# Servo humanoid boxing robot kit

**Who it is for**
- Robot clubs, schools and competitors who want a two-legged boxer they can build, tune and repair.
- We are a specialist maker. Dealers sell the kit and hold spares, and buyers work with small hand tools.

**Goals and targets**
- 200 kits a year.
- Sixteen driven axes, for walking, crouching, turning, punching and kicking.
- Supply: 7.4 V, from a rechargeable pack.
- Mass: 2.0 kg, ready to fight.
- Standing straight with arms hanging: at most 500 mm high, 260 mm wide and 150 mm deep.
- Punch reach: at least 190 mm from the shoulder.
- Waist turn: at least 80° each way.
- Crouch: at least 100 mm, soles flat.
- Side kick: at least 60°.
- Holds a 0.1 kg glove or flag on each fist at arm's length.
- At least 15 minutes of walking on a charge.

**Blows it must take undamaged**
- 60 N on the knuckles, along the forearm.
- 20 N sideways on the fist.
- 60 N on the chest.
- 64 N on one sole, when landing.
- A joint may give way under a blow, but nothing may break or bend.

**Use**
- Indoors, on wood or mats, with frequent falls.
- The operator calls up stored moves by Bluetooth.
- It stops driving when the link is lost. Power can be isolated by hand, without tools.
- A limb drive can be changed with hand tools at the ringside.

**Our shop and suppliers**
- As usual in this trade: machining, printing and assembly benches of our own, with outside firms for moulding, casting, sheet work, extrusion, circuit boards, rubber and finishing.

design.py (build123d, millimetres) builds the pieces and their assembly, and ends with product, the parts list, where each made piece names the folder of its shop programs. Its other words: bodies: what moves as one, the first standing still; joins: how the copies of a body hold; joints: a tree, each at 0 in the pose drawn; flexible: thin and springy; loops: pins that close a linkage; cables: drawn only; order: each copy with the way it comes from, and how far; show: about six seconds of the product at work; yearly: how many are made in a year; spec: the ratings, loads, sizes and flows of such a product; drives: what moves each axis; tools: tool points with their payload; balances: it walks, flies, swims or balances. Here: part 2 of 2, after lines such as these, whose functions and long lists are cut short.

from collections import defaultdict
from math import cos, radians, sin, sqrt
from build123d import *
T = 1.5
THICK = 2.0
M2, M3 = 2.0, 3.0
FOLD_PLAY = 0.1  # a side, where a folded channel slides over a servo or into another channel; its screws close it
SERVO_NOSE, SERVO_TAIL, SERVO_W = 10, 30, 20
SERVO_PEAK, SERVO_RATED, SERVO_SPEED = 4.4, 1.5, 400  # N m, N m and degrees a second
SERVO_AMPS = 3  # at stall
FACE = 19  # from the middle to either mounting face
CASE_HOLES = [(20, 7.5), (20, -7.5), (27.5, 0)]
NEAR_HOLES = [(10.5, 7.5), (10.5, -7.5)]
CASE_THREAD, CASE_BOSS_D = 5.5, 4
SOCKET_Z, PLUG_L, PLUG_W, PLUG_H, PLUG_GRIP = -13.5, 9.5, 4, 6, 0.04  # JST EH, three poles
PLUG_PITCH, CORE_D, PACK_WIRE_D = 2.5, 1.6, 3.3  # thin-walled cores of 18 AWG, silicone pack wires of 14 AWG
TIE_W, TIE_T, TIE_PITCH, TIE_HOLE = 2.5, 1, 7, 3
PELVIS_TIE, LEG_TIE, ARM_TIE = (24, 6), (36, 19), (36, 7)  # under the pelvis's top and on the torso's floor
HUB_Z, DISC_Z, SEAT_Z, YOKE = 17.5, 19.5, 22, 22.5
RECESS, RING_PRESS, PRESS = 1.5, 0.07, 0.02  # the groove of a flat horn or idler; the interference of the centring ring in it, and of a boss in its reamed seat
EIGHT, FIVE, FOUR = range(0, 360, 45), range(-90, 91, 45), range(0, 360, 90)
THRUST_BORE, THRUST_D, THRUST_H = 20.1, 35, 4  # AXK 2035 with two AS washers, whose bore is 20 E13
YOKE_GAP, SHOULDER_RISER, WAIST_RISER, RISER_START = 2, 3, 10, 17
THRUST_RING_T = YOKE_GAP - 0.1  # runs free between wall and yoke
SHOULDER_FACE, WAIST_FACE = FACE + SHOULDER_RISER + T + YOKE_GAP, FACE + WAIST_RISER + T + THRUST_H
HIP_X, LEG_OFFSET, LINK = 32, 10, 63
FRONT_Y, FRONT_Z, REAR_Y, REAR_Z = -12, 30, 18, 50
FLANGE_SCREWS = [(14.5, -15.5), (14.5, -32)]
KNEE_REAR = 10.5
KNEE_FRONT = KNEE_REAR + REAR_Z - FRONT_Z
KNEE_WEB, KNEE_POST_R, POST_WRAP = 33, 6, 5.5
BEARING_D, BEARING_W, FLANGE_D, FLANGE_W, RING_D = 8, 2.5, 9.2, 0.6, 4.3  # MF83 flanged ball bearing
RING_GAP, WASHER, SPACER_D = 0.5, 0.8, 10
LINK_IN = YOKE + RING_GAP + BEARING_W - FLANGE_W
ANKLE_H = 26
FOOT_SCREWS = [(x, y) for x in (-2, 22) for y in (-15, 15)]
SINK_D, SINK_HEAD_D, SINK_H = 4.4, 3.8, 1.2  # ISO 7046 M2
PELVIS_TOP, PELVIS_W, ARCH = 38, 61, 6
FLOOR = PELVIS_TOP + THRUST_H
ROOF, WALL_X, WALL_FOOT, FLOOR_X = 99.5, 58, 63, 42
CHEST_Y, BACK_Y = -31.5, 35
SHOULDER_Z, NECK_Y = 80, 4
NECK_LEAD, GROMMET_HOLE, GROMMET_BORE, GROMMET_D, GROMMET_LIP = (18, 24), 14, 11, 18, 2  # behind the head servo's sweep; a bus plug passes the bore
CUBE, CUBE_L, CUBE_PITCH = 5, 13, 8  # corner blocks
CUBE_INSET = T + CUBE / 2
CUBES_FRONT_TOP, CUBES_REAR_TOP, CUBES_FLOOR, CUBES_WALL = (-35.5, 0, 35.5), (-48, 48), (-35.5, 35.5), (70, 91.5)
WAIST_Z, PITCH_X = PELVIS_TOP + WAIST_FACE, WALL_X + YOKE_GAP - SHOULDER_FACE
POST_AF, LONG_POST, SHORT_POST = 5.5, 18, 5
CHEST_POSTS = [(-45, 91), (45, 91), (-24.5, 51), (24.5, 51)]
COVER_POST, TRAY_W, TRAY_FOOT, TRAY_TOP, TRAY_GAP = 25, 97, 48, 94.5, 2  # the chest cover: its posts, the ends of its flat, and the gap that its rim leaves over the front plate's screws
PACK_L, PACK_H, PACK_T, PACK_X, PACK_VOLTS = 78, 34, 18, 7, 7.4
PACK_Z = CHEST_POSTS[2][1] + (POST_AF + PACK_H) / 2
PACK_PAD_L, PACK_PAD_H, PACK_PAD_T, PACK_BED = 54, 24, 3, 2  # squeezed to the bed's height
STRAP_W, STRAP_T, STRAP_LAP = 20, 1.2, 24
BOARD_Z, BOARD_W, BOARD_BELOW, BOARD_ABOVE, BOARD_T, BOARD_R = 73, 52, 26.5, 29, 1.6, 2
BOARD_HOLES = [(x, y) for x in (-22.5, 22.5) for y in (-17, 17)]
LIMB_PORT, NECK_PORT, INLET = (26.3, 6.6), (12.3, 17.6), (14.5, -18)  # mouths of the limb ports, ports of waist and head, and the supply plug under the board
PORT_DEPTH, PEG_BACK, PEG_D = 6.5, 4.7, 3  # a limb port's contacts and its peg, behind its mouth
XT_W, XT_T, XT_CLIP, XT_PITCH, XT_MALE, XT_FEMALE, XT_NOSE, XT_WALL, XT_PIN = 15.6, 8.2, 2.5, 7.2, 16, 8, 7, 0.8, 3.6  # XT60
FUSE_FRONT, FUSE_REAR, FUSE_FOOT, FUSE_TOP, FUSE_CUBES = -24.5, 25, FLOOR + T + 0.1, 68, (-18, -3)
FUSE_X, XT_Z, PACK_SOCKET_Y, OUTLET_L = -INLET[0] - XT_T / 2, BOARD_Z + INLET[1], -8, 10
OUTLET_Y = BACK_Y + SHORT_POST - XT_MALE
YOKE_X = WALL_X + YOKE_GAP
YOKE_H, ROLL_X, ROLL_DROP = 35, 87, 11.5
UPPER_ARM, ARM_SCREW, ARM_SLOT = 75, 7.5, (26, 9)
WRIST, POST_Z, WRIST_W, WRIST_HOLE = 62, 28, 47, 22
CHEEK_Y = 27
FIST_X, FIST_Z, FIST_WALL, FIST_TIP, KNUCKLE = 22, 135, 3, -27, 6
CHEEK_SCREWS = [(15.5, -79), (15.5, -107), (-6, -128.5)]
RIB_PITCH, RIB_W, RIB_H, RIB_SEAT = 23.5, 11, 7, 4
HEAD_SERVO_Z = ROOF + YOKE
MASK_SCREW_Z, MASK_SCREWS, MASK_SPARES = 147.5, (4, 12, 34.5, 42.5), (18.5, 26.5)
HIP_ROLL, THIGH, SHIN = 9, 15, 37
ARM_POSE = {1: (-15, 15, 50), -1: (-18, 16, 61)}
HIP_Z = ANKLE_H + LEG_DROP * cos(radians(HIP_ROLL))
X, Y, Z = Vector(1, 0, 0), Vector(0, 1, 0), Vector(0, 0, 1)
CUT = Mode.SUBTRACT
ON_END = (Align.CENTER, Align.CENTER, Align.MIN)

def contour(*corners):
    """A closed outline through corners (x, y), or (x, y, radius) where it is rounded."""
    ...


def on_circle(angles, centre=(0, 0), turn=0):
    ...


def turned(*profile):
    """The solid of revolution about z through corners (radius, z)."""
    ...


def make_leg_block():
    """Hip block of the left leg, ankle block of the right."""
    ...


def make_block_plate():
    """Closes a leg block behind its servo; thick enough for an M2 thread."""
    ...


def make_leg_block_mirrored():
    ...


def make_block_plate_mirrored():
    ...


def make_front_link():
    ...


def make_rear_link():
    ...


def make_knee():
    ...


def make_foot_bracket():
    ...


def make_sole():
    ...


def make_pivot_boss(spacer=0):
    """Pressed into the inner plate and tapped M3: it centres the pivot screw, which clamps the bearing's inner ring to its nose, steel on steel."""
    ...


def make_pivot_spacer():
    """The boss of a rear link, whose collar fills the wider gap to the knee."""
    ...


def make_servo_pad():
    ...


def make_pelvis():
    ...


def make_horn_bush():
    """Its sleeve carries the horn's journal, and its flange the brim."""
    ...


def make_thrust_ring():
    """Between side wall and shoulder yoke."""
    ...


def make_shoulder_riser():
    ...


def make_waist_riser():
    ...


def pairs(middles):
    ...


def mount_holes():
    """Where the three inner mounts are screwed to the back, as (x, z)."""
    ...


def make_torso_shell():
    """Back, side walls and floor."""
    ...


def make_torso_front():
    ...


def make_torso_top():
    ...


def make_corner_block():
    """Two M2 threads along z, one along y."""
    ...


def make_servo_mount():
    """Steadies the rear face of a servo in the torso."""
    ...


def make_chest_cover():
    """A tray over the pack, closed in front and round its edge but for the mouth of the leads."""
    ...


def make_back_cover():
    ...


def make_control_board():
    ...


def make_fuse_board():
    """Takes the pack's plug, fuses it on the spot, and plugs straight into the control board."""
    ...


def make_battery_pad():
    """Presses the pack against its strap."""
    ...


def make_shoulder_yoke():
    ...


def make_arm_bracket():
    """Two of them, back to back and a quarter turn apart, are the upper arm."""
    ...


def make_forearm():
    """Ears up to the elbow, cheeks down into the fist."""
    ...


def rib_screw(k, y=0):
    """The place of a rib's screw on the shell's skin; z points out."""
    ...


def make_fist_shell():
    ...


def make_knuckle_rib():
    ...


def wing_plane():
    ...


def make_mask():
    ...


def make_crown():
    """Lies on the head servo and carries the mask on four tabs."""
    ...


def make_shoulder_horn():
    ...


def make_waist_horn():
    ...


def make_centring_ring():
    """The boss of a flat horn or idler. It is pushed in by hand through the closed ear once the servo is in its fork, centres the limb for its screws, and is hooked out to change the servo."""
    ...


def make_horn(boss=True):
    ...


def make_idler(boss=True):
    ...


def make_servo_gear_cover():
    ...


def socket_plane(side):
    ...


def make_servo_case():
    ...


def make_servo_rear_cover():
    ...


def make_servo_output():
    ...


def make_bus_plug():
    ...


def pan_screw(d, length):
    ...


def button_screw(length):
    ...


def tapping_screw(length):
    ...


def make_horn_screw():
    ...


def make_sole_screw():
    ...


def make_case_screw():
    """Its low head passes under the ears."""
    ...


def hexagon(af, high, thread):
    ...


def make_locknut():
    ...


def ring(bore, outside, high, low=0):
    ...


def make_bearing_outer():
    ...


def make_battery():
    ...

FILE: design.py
def make_battery_strap():
    """Closed round the pack and the front plate, whose outer face is z = 0; its ends lap in front of the pack."""
    inside, high = PACK_H + 0.2, T + PACK_BED + PACK_T
    with BuildPart() as strap:
        with BuildSketch(Plane.YZ):
            with Locations((0, high / 2 - T)):
                RectangleRounded(inside + 2 * STRAP_T, high + 2 * STRAP_T, STRAP_T + 0.4)
                RectangleRounded(inside, high, 0.4, mode=CUT)
        extrude(amount=STRAP_W / 2, both=True)
        with Locations((0, 0, high - T + STRAP_T)):
            Box(STRAP_W, STRAP_LAP, STRAP_T, align=ON_END)
    return strap.part


def make_balance_plug():
    with BuildPart() as plug:
        Box(6, 10, 4)
    return plug.part


def xt_outline(inset=0.0):
    """XT60, keyed by two clipped corners on the minus side."""
    long, wide, clip = XT_W / 2 - inset, XT_T / 2 - inset, XT_CLIP - inset * (2 - sqrt(2))
    return contour((-long, -wide), (long - clip, -wide), (long, clip - wide), (long, wide - clip), (long - clip, wide), (-long, wide))


def make_xt_female(length):
    with BuildPart() as plug:
        extrude(xt_outline(), length)
        extrude(xt_outline(XT_WALL - PLUG_GRIP / 2), -XT_NOSE)
    return plug.part


def make_xt_male():
    with BuildPart() as socket:
        extrude(xt_outline(), -XT_MALE)
        extrude(xt_outline(XT_WALL), -XT_NOSE, mode=CUT)
    return socket.part


def make_cable_tie():
    """Closed round a lead that lies on z = 0; the sheet lies between z = 0 and -T."""
    inside, high = TIE_PITCH - TIE_T, T + CORE_D + 0.1
    with BuildPart() as tie:
        with BuildSketch(Plane.YZ):
            with Locations((0, high / 2 - T)):
                RectangleRounded(inside + 2 * TIE_T, high + 2 * TIE_T, TIE_T + 0.4)
                RectangleRounded(inside, high, 0.4, mode=CUT)
        extrude(amount=TIE_W / 2, both=True)
        with Locations((0, inside / 2 + 2, 0)):
            Box(4.4, 4, 3.4, align=ON_END)
    return tie.part


def make_grommet():
    """The sheet lies between z = 0 and -T."""
    bore, groove, rim, top, bottom = GROMMET_BORE / 2, GROMMET_HOLE / 2, GROMMET_D / 2, GROMMET_LIP, -T - GROMMET_LIP
    return turned((bore, top, 0.4), (rim, top, 0.8), (rim, 0, 0.8), (groove, 0), (groove, -T), (rim, -T, 0.8), (rim, bottom, 0.8), (bore, bottom, 0.4))


# ---------------------------------------------------------------- where everything goes, and in what order
places, bodies, joins, joints, loops, drives, cables = defaultdict(list), defaultdict(list), [], [], [], [], []
SIDES = {1: "left", -1: "right"}
OVER = Rot(180, 0, 0)
HORN_SCREW_LENGTH = {T: 4, THICK: 5}  # by what is clamped: 2 to 3 of thread, and no tip past the disc; a brimmed horn takes 6


def frame(x_dir, z_dir, at=(0, 0, 0)):
    return Location(Plane(at, x_dir, z_dir))


def point(place, at=(0, 0, 0)):
    return [round(v, 4) for v in (place * Pos(*at)).position]


def way(place, toward=Z):
    return [round(v, 6) for v in (place * Pos(*toward)).position - place.position]


def copy(piece, body, place):
    places[piece].append(place)
    bodies[body].append(f"{piece}-{len(places[piece])}")
    return bodies[body][-1]


def put(names, place=None, toward=Z, travel=0):
    return {"put": names, **({"from": way(place, toward), "travel": travel} if place is not None else {})}


def fit(piece, body, spots, travel=10, toward=Z):
    """One step: copies that come in along the same line."""
    return put([copy(piece, body, p) for p in spots], spots[0], toward, travel)


def group(name, steps, place, toward, travel):
    return [{"group": name, "steps": steps}, put(["@" + name], place, toward, travel)]


def hinge(name, on, moves, place, axis, span, drawn=0, **more):
    joints.append({"name": name, "type": "hinge", "on": on, "moves": moves, "at": point(place), "axis": way(place, axis), "range": [v - drawn for v in span], **more})


class Servo:
    """A servo whose case lies at `case` on one body, and whose horn, turned to `horn`, is fast on another."""

    def __init__(self, joint, case_body, case, horn_body, horn, plugs, idler=True, kind="Horn", face=YOKE):
        self.body, self.case, self.horn_body, self.horn, self.face = case_body, case, horn_body, horn, face
        unit = [copy(p, case_body, case) for p in ("Servo case", "Servo gear cover", "Servo rear cover")] + [copy("Servo output", horn_body, horn)]
        drives.append({"joint": joint, "by": [unit[0], unit[3]], "rated": SERVO_RATED, "peak": SERVO_PEAK, "speed": SERVO_SPEED, "brake": False})
        flat = kind == "Flat horn"
        self.steps = [put(unit), fit(kind, horn_body, [horn])]
        if idler:
            self.steps.append(fit("Flat idler" if flat else "Idler", horn_body, [horn * OVER]))
        # Between closed ears, the centring rings and the horn's screw follow when the servo is in its fork
        self.late = [] if flat else self.steps
        if flat:
            for disc, turn in zip(self.steps[1:], (Pos(), OVER)):
                self.late.append(fit("Centring ring", horn_body, [horn * turn * Pos(0, 0, YOKE - RECESS)]))
                joins.append([self.late[-1]["put"][0], disc["put"][0], "press"])
        self.late.append(fit("Horn screw", horn_body, [horn * Pos(0, 0, SEAT_Z)], face - SEAT_Z + 10))
        for side in plugs:
            self.steps.append(fit("Bus plug", case_body, [case * Location(socket_plane(side))]))
            joins.append([self.steps[-1]["put"][0], unit[0], "press"])

    def case_screws(self, faces=(1, -1), more=(), grip=T, piece="Case screw"):
        return [fit(piece, self.body, [self.case * Pos(x, y, f * (FACE + grip)) * (OVER if f < 0 else Pos()) for x, y in (*CASE_HOLES, *more)], grip + 8) for f in faces]

    def horn_screws(self, angles, faces=(1, -1), grip=T):
        length = HORN_SCREW_LENGTH[grip] if self.face == YOKE else 6
        return [fit(f"Screw M2x{length}", self.horn_body, [self.horn * (OVER if f < 0 else Pos()) * Pos(x, y, self.face + grip) for x, y in on_circle(angles)]) for f in faces]

    def socket(self, side, leaving):
        return self.body, self.case * Location(socket_plane(side)), (0, 0, 0), Z if leaving else -Z


def cable(*route, d, finish="black rubber"):
    cables.append({"d": d, "finish": finish, "through": [[body, point(place, at), *[way(place, t) for t in to]] for body, place, at, *to in route]})


def lead(*route):
    """A bus lead from plug to plug: ground, rail and data side by side. Where a point has a direction, the cores lie along the x of its place.
    Ground is pin 1, at -x of every plug; a lead that would arrive the other way round makes half a twist before its last plug."""
    spots = [Vector(point(place, at)) for _, place, at, *_ in route]
    across = [Vector(way(route[0][1], X))]
    for k, (_, place, _, *to) in enumerate(route[1:], 1):
        if to:
            side = Vector(way(place, X))
            across.append(side if side.dot(across[-1]) > 0 else -side)
        else:
            run = (spots[k + 1] - spots[k - 1]).normalized()
            across.append((across[-1] - run * across[-1].dot(run)).normalized())
    if across[-1].dot(Vector(way(route[-1][1], X))) < 0:
        for k, twist in zip((-4, -3, -2), (45, 90, 135)):
            across[k] = across[k].rotate(Axis((0, 0, 0), spots[k + 1] - spots[k - 1]), twist)
        across[-1] = -across[-1]
    pitches = [PLUG_PITCH, *[CORE_D + 0.1] * (len(route) - 2), PLUG_PITCH]
    for core in (-1, 0, 1):
        cable(*[(body, Pos(side * core * pitch) * place, at, *to) for (body, place, at, *to), side, pitch in zip(route, across, pitches)], d=CORE_D)


def bridge(servo, *points):
    """Rail and ground go on from plug to plug round the servo, so that its sockets pass only its own current."""
    for k in (0, 1):
        ends = [(servo.body, servo.case, (k * side * PLUG_PITCH, side * SERVO_W / 2, SOCKET_Z), Y) for side in (1, -1)]
        cable(ends[0], *[(servo.body, servo.case, (x, y, z + k * (CORE_D + 0.1))) for x, y, z in points], ends[1], d=CORE_D)


def tie(body, place, sheet):
    name = copy("Cable tie", body, place)
    joins.append([name, sheet, "tie"])
    return {"put": [name], "in_place": "tied"}


class Pivot:
    """Both sides of a pivot on the x axis of place. Bearings and bosses are pressed into the bare pieces on the bench, over an anvil;
    the outer plates then slide over the bosses, and each screw draws its side in by FOLD_PLAY."""

    def __init__(self, place, outer_body, inner_body, front):
        self.outer_body, self.inner_body, self.front = outer_body, inner_body, front
        self.top, self.inside = (LINK_IN + T + FLANGE_W, YOKE) if front else (YOKE + T + FLANGE_W, FACE)
        self.sides = {s: place * Rot(0, s * 90, 0) for s in (1, -1)}

    def bearings(self, seat):
        steps = []
        for out in self.sides.values():
            rings = [copy(f"Bearing {name} ring", body, out * Pos(0, 0, self.top)) for name, body in (("outer", self.outer_body), ("inner", self.inner_body))]
            joins.append([rings[0], seat, "press"])
            steps.append(put(rings, out, Z, 6))
        return steps

    def bosses(self, seat, sides=(1, -1)):
        steps = [fit("Pivot boss" if self.front else "Pivot spacer", self.inner_body, [self.sides[s] * Pos(0, 0, self.inside + T)], 5) for s in sides]
        joins.extend([step["put"][0], seat, "press"] for step in steps)
        return steps

    def screws(self):
        """The locknut and its washer go on the screw's end; they lock it and keep the boss in its plate."""
        return [step for out in self.sides.values() for step in (
            fit("Pivot screw", self.inner_body, [out * Pos(0, 0, self.top)], 14), fit("Nylon washer", self.inner_body, [out * Pos(0, 0, self.inside) * OVER], 9),
            fit("Locknut", self.inner_body, [out * Pos(0, 0, self.inside - WASHER) * OVER], 8))]


def cross_post(body, place, piece, wall):
    return [fit("Cross post", body, [place * Rot(0, 90, 0) * Pos(0, 0, -YOKE)], 20, Y),
            *[fit(piece, body, [place * Rot(0, s * 90, 0) * Pos(0, 0, YOKE + wall)]) for s in (1, -1)]]


def corner_block(at, along, pair, single, wall=T):
    """The steps that fix a block by the two screws from `pair`, so that it can't spin; and the later screw from `single`."""
    at = Vector(at)
    return ([fit("Corner block", "torso", [HIPS * frame(along, pair, at)], 5, -Z),
             fit("Case screw", "torso", [HIPS * frame(along, pair, at + pair * (CUBE / 2 + wall) + along * d) for d in pairs([0])])],
            fit("Case screw", "torso", [HIPS * frame(along, single, at + single * CUBE_INSET)]))


def fixed(blocks):
    return [step for steps, _ in blocks for step in steps]


def closed(blocks):
    return [single for _, single in blocks]


HIPS = Pos(0, 0, HIP_Z)
pelvis = copy("Pelvis", "pelvis", HIPS)

# Torso
BACK, CHEST = HIPS * frame(-X, Y, (0, BACK_Y, BOARD_Z)), HIPS * frame(X, -Y, (0, CHEST_Y, 0))
order = [put([copy("Torso shell", "torso", HIPS)]), fit("Screw M3x16", "torso", [BACK * Pos(x, y, -T) * OVER for x, y in BOARD_HOLES], 20),
         fit("Short standoff", "torso", [BACK * Pos(x, y, 0) for x, y in BOARD_HOLES], 20)]
pitch_at = {s: HIPS * Pos(0, 0, SHOULDER_Z) * Rot(-ARM_POSE[s][0], 0, 0) for s in SIDES}
pitch = {s: Servo(f"{side} shoulder pitch", "torso", HIPS * frame(Y, X * s, (s * PITCH_X, 0, SHOULDER_Z)), f"{side} yoke",
                  pitch_at[s] * frame(Y, X * s, (s * PITCH_X, 0, 0)), (s,), idler=False, kind="Shoulder horn", face=SHOULDER_FACE) for s, side in SIDES.items()}
waist_at = HIPS * frame(Y, -Z, (0, 0, WAIST_Z))
waist = Servo("waist", "torso", waist_at, "pelvis", waist_at, (-1,), idler=False, kind="Waist horn", face=WAIST_FACE)
for name, servo in (("left pitch drive", pitch[1]), ("right pitch drive", pitch[-1]), ("waist drive", waist)):
    riser, high, screw_piece = ("Waist riser", WAIST_RISER, "Screw M2x16") if servo is waist else ("Shoulder riser", SHOULDER_RISER, "Screw M2x8")
    steps = [*servo.steps, fit("Horn bush", "torso", [servo.case * Pos(0, 0, FACE + high)]), fit("Servo mount", "torso", [servo.case], 10, -Z), *servo.case_screws([-1], grip=THICK)]
    path = [[0, 0, 8], [0, -70, 0]] if servo is waist else [[6 * v for v in way(servo.case, -Z)], [0, -4, 0], [0, 0, 40]]
    order += [{"group": name, "steps": steps}, {"put": ["@" + name], "path": path},
              fit(riser, "torso", [servo.case * Pos(0, 0, FACE)], 22, Y), *servo.case_screws([1], grip=high + T, piece=screw_piece)]
order.append(fit("Screw M2x4", "torso", [HIPS * frame(X, Y, (x, BACK_Y, z)) for x, z in mount_holes()]))
order += [tie("torso", HIPS * Pos(s * x, y, FLOOR + T), "Torso shell-1") for x, y in (LEG_TIE, ARM_TIE) for s in SIDES]

# Fuse board. The pack's plug faces out of the open corner, where two fingers pull it: that is the isolator of the whole robot.
xt_pack = HIPS * frame(-Y, -X, (FUSE_X - BOARD_T - XT_MALE, PACK_SOCKET_Y, XT_Z))
xt_board = HIPS * frame(-Z, -Y, (-INLET[0], OUTLET_Y, XT_Z))  # minus below, as the lying outlet is keyed
fuse_blocks = [corner_block((FUSE_X - BOARD_T - CUBE / 2, y, FLOOR + CUBE_INSET), Y, X, -Z, BOARD_T) for y in FUSE_CUBES]
order += group("fuse", [put([copy("Fuse board", "torso", HIPS * frame(Y, X, (FUSE_X - BOARD_T, 0, 0)))]), fit("Pack socket", "torso", [xt_pack]),
                        fit("Fuse outlet", "torso", [xt_board], 10, Y), *fixed(fuse_blocks)], HIPS, -Y, 60)
order += closed(fuse_blocks)
joins += [["Pack socket-1", "Fuse board-1", "solder"], ["Fuse outlet-1", "Fuse board-1", "solder"]]

INSIDE_FRONT = CHEST_Y + CUBE_INSET
floor_blocks = [corner_block((x, INSIDE_FRONT, FLOOR + CUBE_INSET), X, -Y, -Z) for x in CUBES_FLOOR]
wall_blocks = [corner_block((s * (WALL_X - CUBE_INSET), INSIDE_FRONT, z), Z, X * s, -Y) for s in SIDES for z in CUBES_WALL]
front_blocks, rear_blocks = ([corner_block((x, y, ROOF - CUBE_INSET), X, out, Z) for x in xs] for xs, y, out in ((CUBES_FRONT_TOP, INSIDE_FRONT, -Y), (CUBES_REAR_TOP, BACK_Y - CUBE_INSET, Y)))
order += fixed(wall_blocks + rear_blocks)

# Front plate and roof are built up as one open angle, in which the screws of the head's horn can be reached
NECK = HIPS * Pos(0, NECK_Y, 0)
neck_at = NECK * frame(-Y, -Z, (0, 0, HEAD_SERVO_Z))
neck = Servo("head", "head", neck_at, "torso", neck_at, (-1,), idler=False)
order += group("front", [put([copy("Torso front", "torso", HIPS)]), *fixed(floor_blocks + front_blocks), fit("Screw M3x8", "torso", [CHEST * Pos(x, z, -T) * OVER for x, z in CHEST_POSTS]),
                         fit("Cover standoff", "torso", [CHEST * Pos(x, z, 0) for x, z in CHEST_POSTS]), fit("Torso top", "torso", [HIPS]), *closed(front_blocks),
                         fit("Grommet", "torso", [HIPS * Pos(*NECK_LEAD, ROOF)]), *group("head drive", neck.steps, HIPS, Z, 10), *neck.horn_screws(EIGHT, [1])], HIPS, Z - Y, 15)
order += closed(floor_blocks + wall_blocks + rear_blocks)
joins.append(["Grommet-1", "Torso top-1", "snap"])
hinge("waist", "pelvis", "torso", HIPS, Z, (-95, 95))
hinge("head", "torso", "head", NECK * Pos(0, 0, ROOF), Z, (-90, 90))

# Pelvis: the horn's journal centres the thrust bearing, and its boss the pelvis, whose top backs the whole washer
thrust = HIPS * Pos(0, 0, PELVIS_TOP)
order += [put([copy("Thrust washer", "torso", thrust), copy("Thrust cage", "pelvis", thrust)], HIPS, -Z, 10), put([pelvis], HIPS, -Z, 10), *waist.horn_screws(EIGHT, [1]),
          *[tie("pelvis", HIPS * Pos(s * PELVIS_TIE[0], PELVIS_TIE[1], PELVIS_TOP - T) * OVER, pelvis) for s in SIDES]]


class HalfLeg:
    """A block with its roll servo, and the links that leave it at `angle` for the knee; out is the block's outer side."""

    def __init__(self, side, names, block, out, angle, roll_body, roll_horn, flat):
        roll_joint, self.body, self.joint = (f"{side} {n}" for n in names)
        self.link_body, self.front_body, self.block = self.joint + " drive", self.joint + " front link", block
        self.middle = block * Pos(out * LEG_OFFSET, 0, 0)
        self.rear, self.front = (self.middle * Pos(0, y, -z) * Rot(-angle, 0, 0) for y, z in ((REAR_Y, REAR_Z), (FRONT_Y, FRONT_Z)))
        self.roll = Servo(roll_joint, self.body, block * frame(X * out, -Y), roll_body, roll_horn, (1, -1) if flat else (-out,), kind="Flat horn" if flat else "Horn")
        self.drive = Servo(self.joint, self.link_body, self.rear * frame(-Z, X * out), self.body, self.middle * frame(Z, X * out, (0, REAR_Y, -REAR_Z)), (1, -1))
        root, tip = Pivot(self.front, self.front_body, self.body, front=True), Pos(0, 0, -LINK)
        self.knee_front = Pivot(self.front * tip, self.front_body, f"{side} knee", front=True)
        self.knee_rear = Pivot(self.rear * tip, f"{side} knee", self.link_body, front=False)
        hand = "" if out > 0 else " mirrored"
        pad = fit("Servo pad", self.link_body, [self.rear * frame(-Z, Y, (-out * 2, SERVO_W / 2, SERVO_NOSE - 20))])
        joins.append([pad["put"][0], drives[-1]["by"][0], "glue"])
        links = [*self.drive.steps, pad]
        for s, turn in ((out, Pos()), (-out, OVER)):
            plate = copy("Rear link", self.link_body, self.drive.case * turn * Pos(0, 0, FACE))
            links += group(f"{self.joint} {SIDES[s]} plate", [put([plate]), *self.knee_rear.bosses(plate, [s])], self.rear, X * s, 10)
        shell, link = copy("Leg block" + hand, self.body, block), copy("Front link", self.front_body, self.front)
        self.steps = [put([shell]), *root.bosses(shell),
                      *group(self.front_body, [put([link]), *root.bearings(link), *self.knee_front.bearings(link)], self.front, -Z, 25), *root.screws(),
                      *group(roll_joint + " servo", self.roll.steps, block, Y, 55),
                      *self.roll.case_screws([1], [(NEAR_HOLES[0][0], -out * NEAR_HOLES[0][1])]),
                      fit("Block plate" + hand, self.body, [block], 20, Y), *self.roll.case_screws([-1], grip=THICK),
                      *[fit("Screw M2x4", self.body, [self.middle * frame(Y, X * s, (s * (YOKE + T), y, z)) for y, z in FLANGE_SCREWS]) for s in (1, -1)],
                      *group(self.joint + " links", [*links, *self.drive.case_screws()], block, -Z, 25), *self.drive.horn_screws(FIVE)]

    def in_knee(self, knee):
        """What is pressed into the bare knee for this half."""
        return self.knee_rear.bearings(knee) + self.knee_front.bosses(knee)

    def close(self):
        """Closes the parallelogram at the knee."""
        return self.knee_rear.screws() + self.knee_front.screws()


LINK_SWING = (-20, 85)
legs = {}
for s, side in SIDES.items():
    hip_axis = HIPS * Pos(s * HIP_X, 0, 0)
    upper = HalfLeg(side, ("hip roll", "hip", "thigh"), hip_axis * Rot(0, -s * HIP_ROLL, 0), s, THIGH, "pelvis", hip_axis * frame(X, -Y), flat=True)
    knee_at = upper.rear * Pos(0, 0, -LINK) * Rot(THIGH, 0, 0) * Pos(0, -REAR_Y, -KNEE_REAR)
    ankle = knee_at * Pos(0, REAR_Y, -KNEE_REAR) * Rot(SHIN, 0, 0) * Pos(0, 0, -LINK) * Rot(-SHIN, 0, 0) * Pos(-s * LEG_OFFSET, -REAR_Y, -REAR_Z)
    foot = ankle * Rot(0, s * HIP_ROLL, 0) * Rot(0, 0, 0 if s > 0 else 180)
    knee_body, foot_body = f"{side} knee", f"{side} foot"
    lower = HalfLeg(side, ("ankle roll", "ankle", "shin"), ankle * Rot(0, 180, 0), -s, SHIN, foot_body, ankle * Rot(0, s * HIP_ROLL, 0) * frame(-Z, -Y), flat=False)
    knee = copy("Knee", knee_body, knee_at)
    sole = foot * Pos(0, 0, -ANKLE_H)
    foot_steps = [put([copy("Sole", foot_body, sole)]), fit("Foot bracket", foot_body, [foot]),
                  fit("Sole screw", foot_body, [sole * Pos(x, y, 0) * OVER for x, y in FOOT_SCREWS]), fit("Nut M2", foot_body, [sole * Pos(x, y, 2 * T) for x, y in FOOT_SCREWS], 5)]
    steps = [*upper.steps, *group(knee_body, [put([knee]), *upper.in_knee(knee), *lower.in_knee(knee)], knee_at, -Z, 40), *upper.close(),
             *group(f"{side} lower leg", lower.steps, knee_at, -Z, 40), *lower.close(),
             *cross_post(knee_body, knee_at * Pos(0, REAR_Y, 0), "Screw M3x8", T), *group(f"{side} sole", foot_steps, foot, -Z, 20), *lower.roll.horn_screws(FIVE)]
    order += [*group(f"{side} leg", steps, upper.block, -Z, 30), *upper.roll.late, *upper.roll.horn_screws(EIGHT)]
    hinge(f"{side} hip roll", "pelvis", upper.body, hip_axis, Y * -s, (-10, 70), HIP_ROLL, after={f"{side} shoulder roll": 90})  # a side kick, under the raised arm
    hinge(upper.joint, upper.body, upper.link_body, upper.middle * Pos(0, REAR_Y, -REAR_Z), -X, LINK_SWING, THIGH)
    hinge(f"{side} upper knee pivot", upper.link_body, knee_body, knee_at * Pos(0, REAR_Y, KNEE_REAR), X, LINK_SWING, THIGH)
    hinge(f"{side} hip pivot", upper.body, upper.front_body, upper.front, -X, LINK_SWING, THIGH)
    hinge(f"{side} lower knee pivot", knee_body, lower.link_body, knee_at * Pos(0, REAR_Y, -KNEE_REAR), X, LINK_SWING, SHIN)
    hinge(lower.joint, lower.link_body, lower.body, lower.rear, X, LINK_SWING, SHIN)
    hinge(f"{side} front knee pivot", knee_body, lower.front_body, knee_at * Pos(0, FRONT_Y, -KNEE_FRONT), X, LINK_SWING, SHIN)
    hinge(f"{side} ankle roll", lower.body, foot_body, ankle, Y * s, (-20, 45), HIP_ROLL)
    loops += [{"between": [upper.front_body, knee_body], "at": point(upper.front, (0, 0, -LINK)), "axis": way(knee_at, X)},
              {"between": [lower.front_body, lower.body], "at": point(lower.front), "axis": way(knee_at, X)}]
    legs[s] = upper, lower, knee_at, knee_body

arms, fists = {}, []

for s, side in SIDES.items():
    yoke_body, arm_body, fist_body = f"{side} yoke", f"{side} upper arm", f"{side} fist"
    lift, spread, flex = ARM_POSE[s]
    about = Rot(0, 0, 0 if s > 0 else 180)
    shoulder = pitch_at[s] * Pos(s * ROLL_X, 0, -ROLL_DROP)
    arm = shoulder * Rot(0, -s * spread, 0)
    elbow = arm * Pos(0, 0, -UPPER_ARM)
    forearm = elbow * Rot(-flex, 0, 0)
    fist = forearm * about
    roll = Servo(f"{side} shoulder roll", arm_body, arm * frame(-Z, -Y), yoke_body, shoulder * frame(X * -s, -Y), (1, -1))
    bent = Servo(f"{side} elbow", arm_body, elbow * frame(Z, X * s), fist_body, forearm * frame(Z, X * s), (-s,), kind="Flat horn")
    bolts = [arm * Pos(x, y, -UPPER_ARM / 2) for x in (ARM_SCREW, -ARM_SCREW) for y in (ARM_SCREW, -ARM_SCREW)]
    fist_steps = [put([copy("Forearm", fist_body, fist)]), fit("Fist shell", fist_body, [fist], 30, X - Z),
                  *[fit("Cheek screw", fist_body, [fist * frame(X, Y * k, (x, k * (CHEEK_Y + THICK), z)) for x, z in CHEEK_SCREWS]) for k in (1, -1)],
                  fit("Knuckle rib", fist_body, [fist * Pos(0, n * RIB_PITCH, 0) for n in (-1, 0, 1)], 15, X - Z),
                  *[fit("Rib screw", fist_body, [fist * rib_screw(k, n * RIB_PITCH) * Pos(0, 0, RIB_SEAT) for n in (-1, 0, 1)], 18) for k in range(3)],
                  *cross_post(fist_body, forearm * Pos(0, 0, -POST_Z), "Post screw", THICK)]
    steps = [put([copy("Arm bracket", arm_body, roll.case)]), fit("Arm bracket", arm_body, [bent.case], 10, -X),
             fit("Screw M2x6", arm_body, [b * Pos(0, 0, THICK) for b in bolts]), fit("Nut M2", arm_body, [b * Pos(0, 0, -THICK) * OVER for b in bolts], 5),
             *group(f"{side} roll servo", roll.steps, arm, Z, 35), *roll.case_screws(grip=THICK + FOLD_PLAY),
             *group(f"{side} elbow servo", bent.steps, arm, -Z, 35), *bent.case_screws(grip=THICK + FOLD_PLAY),
             *group(f"{side} hand", fist_steps, forearm, -Z, 35), *bent.late, *bent.horn_screws(FOUR, grip=THICK)]
    order += [fit("Thrust ring", yoke_body, [pitch[s].horn * Pos(0, 0, SHOULDER_FACE - THRUST_RING_T)]), fit("Shoulder yoke", yoke_body, [pitch_at[s] * about], 10, X), *pitch[s].horn_screws(EIGHT, [1], THICK),
              *group(f"{side} arm", steps, shoulder, X * s, 30), *roll.horn_screws(FIVE, grip=THICK)]
    hinge(f"{side} shoulder pitch", "torso", yoke_body, pitch_at[s] * Pos(s * YOKE_X, 0, 0), -X, (-150, 150), lift)
    hinge(f"{side} shoulder roll", yoke_body, arm_body, shoulder, Y * -s, (-10, 150), spread, after={f"{side} shoulder pitch": 90})  # inward only in front of the hip
    hinge(f"{side} elbow", arm_body, fist_body, elbow, -X, (-10, 120), flex)
    arms[s] = roll, bent, arm, yoke_body
    fists.append({"on": fist_steps[1]["put"][0], "at": point(fist, (0, 0, -FIST_Z - RIB_H)), "payload_kg": 0.1})  # the fist can't grip: a glove or flag tied on

# Head
wing = wing_plane()
order += [fit("Crown", "head", [NECK]), *neck.case_screws([-1], grip=THICK), fit("Mask", "head", [NECK], 60, -Y)]
for s in SIDES:
    spots = [wing.from_local_coords((along, MASK_SCREW_Z)) for along in MASK_SCREWS]
    order.append(fit("Screw M2x5", "head", [NECK * frame(Z, (s * wing.z_dir.X, wing.z_dir.Y, 0), (s * p.X, p.Y, p.Z)) for p in spots]))

# Board and back cover
BOARD = BACK * Pos(0, 0, SHORT_POST)
lid = BOARD * Pos(0, 0, BOARD_T + LONG_POST)
order += [*group("board", [put([copy("Control board", "torso", BOARD)]), fit("Board inlet", "torso", [xt_board])], BOARD, Z, 20),
          fit("Long standoff", "torso", [BOARD * Pos(x, y, BOARD_T) for x, y in BOARD_HOLES]),
          fit("Back cover", "torso", [lid]), fit("Screw M3x8", "torso", [lid * Pos(x, y, T) for x, y in BOARD_HOLES])]

joins += [["Board inlet-1", "Control board-1", "solder"], ["Board inlet-1", "Fuse outlet-1", "press"]]

# Pack and chest cover. The pack lies on the lower posts, between the two stops of the front plate. Its strap, threaded on the bench, is closed round it.
pack = CHEST * Pos(PACK_X, PACK_Z, PACK_BED + PACK_T / 2)
order += [fit("Battery pad", "torso", [CHEST * Pos(PACK_X, PACK_Z, 0)]),
          put([copy("Battery", "torso", pack), copy("Balance plug", "torso", pack * Pos(-PACK_L / 2 - 3, -9, 2))], CHEST, Z, 25),
          {"put": [copy("Battery strap", "torso", CHEST * Pos(PACK_X, PACK_Z, 0))], "in_place": "tied"},
          fit("Chest cover", "torso", [CHEST * Pos(0, 0, COVER_POST)], 30), fit("Screw M3x8", "torso", [CHEST * Pos(x, z, COVER_POST + T) for x, z in CHEST_POSTS]),
          {"put": [copy("Pack plug", "torso", xt_pack)], "path": [[-2 * XT_NOSE, 0, 0], [0, 0, -20]]}]
joins += [["Battery pad-1", "Torso front-1", "glue"], ["Pack socket-1", "Pack plug-1", "press"],
          ["Battery strap-1", "Torso front-1", "tie"], ["Battery strap-1", "Battery-1", "tie"]]


# Leads
def limb_port(s, row):
    """From the contacts to the mouth. Row -1 is the leg's, row 1 the arm's."""
    mouth = BOARD * frame(Y * s, X * -s, (-s * LIMB_PORT[0], row * LIMB_PORT[1], BOARD_T + 3))
    return [("torso", mouth, (0, 0, z), Z) for z in (-PORT_DEPTH, 0)]


def neck_port(s):
    return "torso", BOARD, (-s * NECK_PORT[0], NECK_PORT[1], BOARD_T + 6), Z


def through(body, place, s, *points):
    return [(body, place, (s * x, y, z)) for x, y, z in points]


def in_torso(s, *points):
    return through("torso", HIPS, s, *points)


def tied(body, s, at, z, sense):
    """Through a cable tie, outward or inward."""
    return body, HIPS * frame(Y, X * s * sense, (s * at[0], at[1], z)), (0, 0, 0), Z


ON_FLOOR, UNDER_TOP = FLOOR + T + CORE_D / 2 + 0.05, PELVIS_TOP - T - CORE_D / 2 - 0.05
ROUND_NOSE = [(-3, 15, -13), (-8.5, 15, -12), (-13, 8, -11), (-13, -8, -11), (-8.5, -15, -12), (-3, -15, -13)]
for s in SIDES:
    upper, lower, knee_at, knee_body = legs[s]
    roll, bent, arm, yoke_body = arms[s]
    # Leg: tied to the floor, a free loop behind the hip for the waist's turn, tied under the pelvis's top above the hip servo's sweep, and a curl for the hip's roll
    lead(*limb_port(s, -1), *in_torso(s, (35, 44, 65), (40, 40, 64.5), (40, 33, 64.5), (36, 26, 62), (28, 22, 56), (27, 19, 48)), tied("torso", s, LEG_TIE, ON_FLOOR, 1),
         *in_torso(s, (47, 20, 44.5), (61, 27, 42), (70, 37, 33), (68, 43, 23)), *through("pelvis", HIPS, s, (60, 40, 23), (57, 29, 32), (52, 16, 35), (43, 8, 35)),
         tied("pelvis", s, PELVIS_TIE, UNDER_TOP, -1), *through("pelvis", HIPS, s, (16, 7, 32), (13, 9, 25)),
         *through(upper.body, upper.block, s, (-11, 12, 22), (-3, 13.5, 19)), upper.roll.socket(s, False))
    # Then hip, thigh, round the knee's post, shin, ankle
    for half, out in ((upper, s), (lower, -s)):
        lead(half.roll.socket(-out, True), *through(half.body, half.block, out, (1, 9, -19), (5, -5, -23), (3, -9, -31)),
             *through(half.link_body, half.rear, out, (-13, -18, -1)), half.drive.socket(-out, False))
        bridge(half.drive, *ROUND_NOSE)
    bridge(upper.roll, *[(x, s * y, z) for x, y, z in ((-3, 15, -12), (-8.5, 15, -9), (-12, 8, -7), (-11.3, -8, -6), (-11.2, -15, -6), (-7, -19, -8), (-2.5, -16, -12))][::s])
    down_link = (-13, 19, -8), (-13, 16, -25), (-9, 3, -47)
    round_post = [(k / 45 - 6, REAR_Y - POST_WRAP * cos(radians(k)), -POST_WRAP * sin(radians(k))) for k in range(0, 361, 60)]
    lead(upper.drive.socket(s, True), *through(upper.link_body, upper.rear, s, *down_link), *through(knee_body, knee_at, s, *round_post),
         *through(lower.link_body, lower.rear, -s, *reversed(down_link)), lower.drive.socket(-s, False))
    # Arm: a branch behind the pitch servo to its top; the loom is tied to the floor, and loops under the shoulder to roll, and through the upper arm's slot to the elbow
    lead(*limb_port(s, 1), *in_torso(s, (33, 43, 78), (36, 38, 78)), ("torso", HIPS, (s * 36, 31.8, 85), Z), ("torso", HIPS, (s * 36, 26, 93.5), -Y),
         *in_torso(s, (34, 14, 94.5), (29, 4, 94.5), (23, 0.5, 95)), pitch[s].socket(s, False))
    lead(*limb_port(s, 1), *in_torso(s, (37, 46, 80), (45, 45, 75), (46, 40, 69), (44, 33, 67.5), (41, 22, 66), (33, 12, 63.5), (26, 9, 55), (27.5, 7, 47.5)), tied("torso", s, ARM_TIE, ON_FLOOR, 1),
         *in_torso(s, (47, 5, 44), (55, -5, 40), (57, -19, 36), (62, -30, 33), (70, -27, 31), (72, -13, 30), (72, 2, 31)), *through(roll.body, arm, s, (-22, 10, -22), (-20, 14, -7)), roll.socket(-s, False))
    bridge(roll, *ROUND_NOSE)
    lead(roll.socket(s, True), *through(roll.body, arm, s, (18, 10, -4), (18, -2, -18), (13, -1, -31), (4, -1, -34), (-1, 2, -41), (-5, 12, -43), (-4, 18, -49), (-5, 19, -59), (-11, 19, -68)), bent.socket(-s, False))
# Waist and head: under the pitch servo and up in front of it. The head's lead rises behind its servo, where the tail never sweeps, and slides in its grommet
TO_CHEST = (13, 54, 86), (18, 55, 80), (29, 54, 76), (34, 48, 70), (34, 41, 67.5), (34, 32, 67), (32, 12, 67), (31, -8, 66.5), (28, -16, 74), (23, -17, 87)
lead(neck_port(-1), *in_torso(-1, *TO_CHEST, (16, -12, 94), (13, -4, 94), (13.2, 0, 89.5)), waist.socket(-1, False))
lead(neck_port(1), *in_torso(1, *TO_CHEST, (16, -11, 94), (14, 4, 94), (16, 16, 92), (18, 23, 95), (18, 24, 102), (16, 24, 112)),
     *through("head", NECK, 1, (17, 17, 123), (20, 7, 132)), neck.socket(-1, False))
# The pack's own lead: out of the bay's end and round the front plate's corner, in free air, to its plug
PAIR = {"red rubber": [(43, -44, 82), (53, -44, 73), (57, -42, 57), (57, -31, 48), (57, -15, 49), (53, -6, 53.5)],
        "black rubber": [(41, -39, 81), (49, -39, 72), (54.3, -38, 59), (54, -32, 49.5), (53.5, -22, 50), (51, -14, 53.5)]}
for k, (finish, points) in zip((1, -1), PAIR.items()):
    cable(("torso", pack, (-PACK_L / 2, PACK_H / 2 - 4, k * 2.5), -X), *in_torso(-1, *points), ("torso", xt_pack, (-k * XT_PITCH / 2, 0, XT_FEMALE), -Z), d=PACK_WIRE_D, finish=finish)

if __name__ == "__main__":
    def copies(piece, shape):
        return [place * shape for place in places[piece]]

    assembly = Compound(children=[
        *copies("Pelvis", make_pelvis()),  # Pelvis
        *copies("Torso shell", make_torso_shell()),  # Torso shell
        *copies("Torso front", make_torso_front()),  # Torso front
        *copies("Torso top", make_torso_top()),  # Torso top
        *copies("Corner block", make_corner_block()),  # Corner block
        *copies("Servo mount", make_servo_mount()),  # Servo mount
        *copies("Shoulder riser", make_shoulder_riser()),  # Shoulder riser
        *copies("Waist riser", make_waist_riser()),  # Waist riser
        *copies("Shoulder horn", make_shoulder_horn()),  # Shoulder horn
        *copies("Waist horn", make_waist_horn()),  # Waist horn
        *copies("Horn bush", make_horn_bush()),  # Horn bush
        *copies("Thrust ring", make_thrust_ring()),  # Thrust ring
        *copies("Centring ring", make_centring_ring()),  # Centring ring
        *copies("Chest cover", make_chest_cover()),  # Chest cover
        *copies("Back cover", make_back_cover()),  # Back cover
        *copies("Control board", make_control_board()),  # Control board
        *copies("Fuse board", make_fuse_board()),  # Fuse board
        *copies("Battery pad", make_battery_pad()),  # Battery pad
        *copies("Crown", make_crown()),  # Crown
        *copies("Mask", make_mask()),  # Mask
        *copies("Shoulder yoke", make_shoulder_yoke()),  # Shoulder yoke
        *copies("Arm bracket", make_arm_bracket()),  # Arm bracket
        *copies("Forearm", make_forearm()),  # Forearm
        *copies("Fist shell", make_fist_shell()),  # Fist shell
        *copies("Knuckle rib", make_knuckle_rib()),  # Knuckle rib
        *copies("Leg block", make_leg_block()),  # Leg block
        *copies("Leg block mirrored", make_leg_block_mirrored()),  # Leg block mirrored
        *copies("Block plate", make_block_plate()),  # Block plate
        *copies("Block plate mirrored", make_block_plate_mirrored()),  # Block plate mirrored
        *copies("Front link", make_front_link()),  # Front link
        *copies("Rear link", make_rear_link()),  # Rear link
        *copies("Knee", make_knee()),  # Knee
        *copies("Pivot boss", make_pivot_boss()),  # Pivot boss
        *copies("Pivot spacer", make_pivot_spacer()),  # Pivot spacer
        *copies("Servo pad", make_servo_pad()),  # Servo pad
        *copies("Foot bracket", make_foot_bracket()),  # Foot bracket
        *copies("Sole", make_sole()),  # Sole
        *copies("Horn", make_horn()),  # Horn
        *copies("Flat horn", make_horn(boss=False)),  # Flat horn
        *copies("Idler", make_idler()),  # Idler
        *copies("Flat idler", make_idler(boss=False)),  # Flat idler
        *copies("Servo case", make_servo_case()),  # Servo case
        *copies("Servo gear cover", make_servo_gear_cover()),  # Servo gear cover
        *copies("Servo rear cover", make_servo_rear_cover()),  # Servo rear cover
        *copies("Servo output", make_servo_output()),  # Servo output
        *copies("Bus plug", make_bus_plug()),  # Bus plug
        *copies("Battery", make_battery()),  # Battery
        *copies("Battery strap", make_battery_strap()),  # Battery strap
        *copies("Balance plug", make_balance_plug()),  # Balance plug
        *copies("Pack plug", make_xt_female(XT_FEMALE)),  # Pack plug
        *copies("Pack socket", make_xt_male()),  # Pack socket
        *copies("Fuse outlet", make_xt_female(OUTLET_L)),  # Fuse outlet
        *copies("Board inlet", make_xt_male()),  # Board inlet
        *copies("Cable tie", make_cable_tie()),  # Cable tie
        *copies("Grommet", make_grommet()),  # Grommet
        *copies("Bearing outer ring", make_bearing_outer()),  # Bearing outer ring
        *copies("Bearing inner ring", ring(M3, RING_D, 0, -BEARING_W)),  # Bearing inner ring
        *copies("Thrust cage", ring(THRUST_BORE, THRUST_D, THRUST_H - 1)),  # Thrust cage
        *copies("Thrust washer", ring(THRUST_BORE, THRUST_D, THRUST_H, THRUST_H - 1)),  # Thrust washer
        *copies("Cross post", hexagon(POST_AF, 2 * YOKE, M3)),  # Cross post
        *copies("Long standoff", hexagon(POST_AF, LONG_POST, M3)),  # Long standoff
        *copies("Cover standoff", hexagon(POST_AF, COVER_POST, M3)),  # Cover standoff
        *copies("Short standoff", hexagon(POST_AF, SHORT_POST, M3)),  # Short standoff
        *copies("Nylon washer", ring(3.2, 9, WASHER)),  # Nylon washer
        *copies("Locknut", make_locknut()),  # Locknut
        *copies("Nut M2", hexagon(4, 1.6, M2)),  # Nut M2
        *copies("Pivot screw", button_screw(12)),  # Pivot screw
        *copies("Post screw", button_screw(8)),  # Post screw
        *copies("Horn screw", make_horn_screw()),  # Horn screw
        *copies("Case screw", make_case_screw()),  # Case screw
        *copies("Sole screw", make_sole_screw()),  # Sole screw
        *copies("Cheek screw", tapping_screw(6.5)),  # Cheek screw
        *copies("Rib screw", tapping_screw(9.5)),  # Rib screw
        *copies("Screw M2x4", pan_screw(M2, 4)),  # Screw M2x4
        *copies("Screw M2x5", pan_screw(M2, 5)),  # Screw M2x5
        *copies("Screw M2x6", pan_screw(M2, 6)),  # Screw M2x6
        *copies("Screw M2x8", pan_screw(M2, 8)),  # Screw M2x8
        *copies("Screw M2x16", pan_screw(M2, 16)),  # Screw M2x16
        *copies("Screw M3x8", pan_screw(M3, 8)),  # Screw M3x8
        *copies("Screw M3x16", pan_screw(M3, 16)),  # Screw M3x16
    ])

SHEET = {"material": "aluminium 5052-H32", "finish": "#1d1d1f anodised"}
BAR = {"material": "aluminium 6061-T6", "finish": "#1d1d1f anodised"}
PRINTED = {"finish": "#2c2d33 plastic"}
FOAM = {"material": "foam", "finish": "black foam"}
SERVO = f"bus servo RP8-S41, dual shaft, coreless, 6 to 8.4 V, {SERVO_PEAK} N m, {SERVO_AMPS} A at stall"
PACK = "lithium polymer pack 7.4 V 1300 mAh 60C, at most 78 x 34 x 18, with XT60 lead and balance plug"
BEARING = "flanged ball bearing MF83, 3 x 8 x 2.5"
THRUST = "needle thrust bearing AXK 2035 with two washers, 20 x 35 x 4"
NYLON = {"material": "pa66", "finish": "white nylon"}
RACE = {"material": "bearing steel 100Cr6", "finish": "bright steel"}
BLACK = {"finish": "blackened steel"}


def made(kind, *names):
    return {name: {"folder": name.lower().replace(" ", "_"), **kind} for name in names}


def thread(d, start, end, male=False, at=(0, 0)):
    return {"male": male, "d": d, "pitch": {M2: 0.4, M3: 0.5}[d], "from": [*at, start], "to": [*at, end]}


def disc(name, grams):
    """One of the horns and idlers that are sold with the servo."""
    return {"bought": f"{name} for bus servo RP8-S41, 20 across, eight M2 on a 16 circle", **BAR, "grams": grams, "threads": horn_threads(YOKE, YOKE - DISC_Z)}


def horn_threads(face, depth):
    return [thread(M2, face, face - depth, at=[round(v, 4) for v in at]) for at in on_circle(EIGHT)]


def xt60(name, grams):
    return {"bought": f"{name}, two poles, 60 A", **NYLON, "finish": "black plastic", "grams": grams}


def post(length, grams):
    return {"bought": f"hexagon standoff M3 x {length}, female-female, tapped through, 5.5 across flats, nylon", **NYLON, "grams": grams, "threads": [thread(M3, 0, length)]}


def both(**moves):
    return {f"{side} {joint.replace('_', ' ')}": angle for joint, angle in moves.items() for side in SIDES.values()}


product = {
    "name": "Boxing humanoid robot, 16 axes",
    "yearly": 200,
    "pieces": {
        **made(SHEET, "Pelvis", "Torso shell", "Torso front", "Torso top", "Servo mount", "Chest cover", "Back cover", "Crown",
               "Shoulder yoke", "Arm bracket", "Forearm", "Leg block", "Leg block mirrored", "Block plate", "Block plate mirrored",
               "Front link", "Rear link", "Knee", "Foot bracket", "Sole"),
        **made(BAR, "Corner block", "Shoulder riser", "Waist riser", "Shoulder horn", "Waist horn"),
        **made({**PRINTED, "material": "PA12"}, "Mask"),
        **made({**PRINTED, "material": "ABS"}, "Fist shell", "Knuckle rib"),
        **made(FOAM, "Battery pad", "Servo pad"),
        **made({"material": "acetal (POM)", "finish": "black plastic"}, "Horn bush", "Thrust ring", "Centring ring"),
        **made({"material": "stainless steel 303", "finish": "stainless steel"}, "Pivot boss", "Pivot spacer"),
        **made({"material": "FR4", "finish": "black plastic"}, "Control board", "Fuse board"),
        "Servo case": {"bought": SERVO, "material": "aluminium", "finish": "#7d2490 paint", "grams": 34},
        "Servo gear cover": {"bought": SERVO, "material": "pa6, glass-filled", "finish": "black plastic", "grams": 21,
                             "threads": [thread(M2, FACE, FACE - CASE_THREAD, at=at) for at in CASE_HOLES + NEAR_HOLES]},
        "Servo rear cover": {"bought": SERVO, "material": "pa6, glass-filled", "finish": "black plastic", "grams": 3,
                             "threads": [thread(M2, -FACE, CASE_THREAD - FACE, at=at) for at in CASE_HOLES]},
        "Servo output": {"bought": SERVO, "material": "steel", "finish": "steel", "grams": 4, "threads": [thread(M3, SEAT_Z - 0.2, SEAT_Z - 7)]},
        "Horn": disc("25T horn with boss", 2.4),
        "Flat horn": disc("25T recessed horn", 2.1),
        "Idler": disc("idler disc with boss", 2.3),
        "Flat idler": disc("recessed idler disc", 2.0),
        "Bus plug": {"bought": "bus lead plug JST EH, three poles, keyed", "material": "pa66", "finish": "black plastic", "grams": 0.3},
        "Battery": {"bought": PACK, "material": "lithium polymer cells in shrink sleeve", "finish": "#d2343c plastic", "grams": 95},
        "Balance plug": {"bought": PACK, **NYLON, "grams": 1},
        "Battery strap": {"bought": "rubber-coated hook-and-loop strap 20 x 150, 1.2 thick", "material": "rubber", "finish": "black rubber", "grams": 3, "flexible": True},
        "Pack plug": {"bought": PACK, **NYLON, "finish": "black plastic", "grams": 3.5},
        "Pack socket": xt60("XT60PB male board connector, upright", 3.5),
        "Board inlet": xt60("XT60PB male board connector, upright", 3.5),
        "Fuse outlet": xt60("XT60PW female board connector, lying", 4),
        "Cable tie": {"bought": "cable tie 2.5 x 100, nylon", **NYLON, "finish": "black plastic", "grams": 0.13, "flexible": True},
        "Grommet": {"bought": "rubber grommet for a 14 mm hole, 14 x 11, 1.5 mm panel", "material": "rubber", "finish": "black rubber", "grams": 0.85, "flexible": True},
        "Bearing outer ring": {"bought": BEARING, **RACE, "grams": 0.5},
        "Bearing inner ring": {"bought": BEARING, **RACE, "grams": 0.15},
        "Thrust cage": {"bought": THRUST, **RACE, **BLACK, "grams": 10},
        "Thrust washer": {"bought": THRUST, **RACE, **BLACK, "grams": 5},
        "Cross post": {"bought": "hexagon standoff M3 x 45, female-female, 5.5 across flats, nylon", **NYLON, "grams": 1.1,
                       "threads": [thread(M3, 0, 8), thread(M3, 2 * YOKE, 2 * YOKE - 8)]},
        "Long standoff": post(LONG_POST, 0.4),
        "Cover standoff": post(COVER_POST, 0.55),
        "Short standoff": post(SHORT_POST, 0.1),
        "Nylon washer": {"bought": "plastic washer M3, 3.2 x 9 x 0.8, wide, nylon", **NYLON, "grams": 0.05},
        # Pivots have locknuts and case screws a patch; the other screws in metal are set with medium threadlocker.
        "Locknut": {"bought": "ISO10511 M3"},
        "Nut M2": {"bought": "ISO4032 M2"},
        "Pivot screw": {"bought": "ISO7380 M3x12", "finish": "stainless steel"},
        "Post screw": {"bought": "ISO7380 M3x8", "finish": "stainless steel"},
        "Horn screw": {"bought": "pan washer head screw M3 x 5, cross recess", "material": "steel", **BLACK, "grams": 0.6, "threads": [thread(M3, 0, -5, male=True)]},
        "Case screw": {"bought": "low head screw M2 x 6, head 4 x 0.9, cross recess, with locking patch", "material": "steel", **BLACK, "grams": 0.19, "threads": [thread(M2, 0, -6, male=True)]},
        "Sole screw": {"bought": "countersunk screw ISO 7046 M2 x 5, cross recess", "material": "steel", "finish": "zinc steel", "grams": 0.14, "threads": [thread(M2, -SINK_H, -5, male=True)]},
        "Cheek screw": {"bought": "TAPPING 2.2x6.5", **BLACK},
        "Rib screw": {"bought": "TAPPING 2.2x9.5"},
        **{f"Screw {size}": {"bought": f"ISO7045 {size}", **BLACK} for size in ("M2x4", "M2x5", "M2x6", "M2x8", "M2x16", "M3x8", "M3x16")},
    },
    "bodies": dict(bodies),
    "joins": joins,
    "joints": joints,
    "loops": loops,
    "drives": drives,
    "tools": fists,
    "balances": True,
    # Supply: the pack, 7.4 V, by its own 14 AWG lead to the XT60 (60 A) on the fuse board, through a 50 A fuse, and by a second XT60 into the control board; no wire lies between the boards.
    #   It bears all sixteen servos at stall, 16 x 3 = 48 A, for the seconds that a servo does, so the fuses open only on a short circuit; walking takes about 4 A.
    # Servo rails: four, 7.4 V and 12 A, each with a 15 A fuse and a MOSFET: left leg, right leg, left arm with head, right arm with waist.
    # Each servo has its own driver and angle sensor, draws 3 A at stall, and hangs on a three-core lead (rail, ground, data):
    #   leg (hip roll, thigh, shin, ankle roll, 12 A) and arm (pitch; roll, elbow, 9 A): a latched Micro-Fit+ port of 13 A and a loom of 18 AWG, good for 16 A;
    #   waist and head (3 A): a JST EH port each, behind a 4 A fuse.
    #   The data core is chained from servo to servo. Rail and ground are bridged round each servo, so a JST EH plug (3 A) passes one servo's current and no more.
    # Logic rail: 3.3 V, 0.1 A, through a resettable fuse, the main switch, a latch and the regulator, for controller, gyro and accelerometer, memory, radio, buzzer and bus buffer.
    # The pack has no protection of its own. The controller reads its whole voltage, sounds the buzzer at 7.0 V, and at 6.8 V drops the servo rails and trips the latch that cuts its own supply,
    #   which leaves 20 microamperes. The cells are evened by the charger, on the balance plug, which is drawn out through the chest cover's mouth; the pack stays in its bay for that.
    # Stop: the main switch, at the board's lower edge and clear of head and arms, opens the gate line of all four rails by one pole and the logic by the other.
    #   The controller also drops the rails on the gamepad's stop key and when the radio link is lost. Pulling the pack's plug isolates everything. There is no brake or fan.
    "cables": cables,
    "order": order,
    "show": [
        {"move": {**both(thigh=25, shin=3, shoulder_pitch=55, elbow=45)}, "seconds": 1.0},
        {"move": {"waist": 50, "head": -45, "right shoulder pitch": 105, "right shoulder roll": 30, "right elbow": -58}, "seconds": 0.8},
        {"move": {"waist": -50, "head": 45, "right shoulder pitch": 55, "right shoulder roll": 0, "right elbow": 45,
                  "left shoulder pitch": 105, "left shoulder roll": 30, "left elbow": -48}, "seconds": 1.0},
        {"move": {"waist": 0, "head": 0, **both(thigh=55, shin=33, hip_roll=14, ankle_roll=14, shoulder_pitch=60, shoulder_roll=65, elbow=0)}, "seconds": 1.2},
        {"move": {**both(thigh=-5, shin=-27, hip_roll=0, ankle_roll=0, shoulder_pitch=20, shoulder_roll=115, elbow=-20)}, "seconds": 1.1},
        {"move": {**both(thigh=0, shin=0, shoulder_pitch=0, shoulder_roll=0, elbow=0)}, "seconds": 1.0},
    ],
    "spec": {"grams": 2000, "volts": PACK_VOLTS,
             # A jab, a hook at the shoulder's stall torque, a blow to the chest, and a landing at 3 g on one sole
             "loads": [{"on": "Knuckle rib-2", "newtons": 60, "way": way(places["Forearm"][0])}, {"on": "Fist shell-1", "newtons": 20, "way": way(places["Forearm"][0], -X)},
                       {"on": "Chest cover-1", "newtons": 60, "way": [0, 1, 0]}, {"on": "Sole-1", "newtons": 64, "way": [0, 0, 1]}]},
}
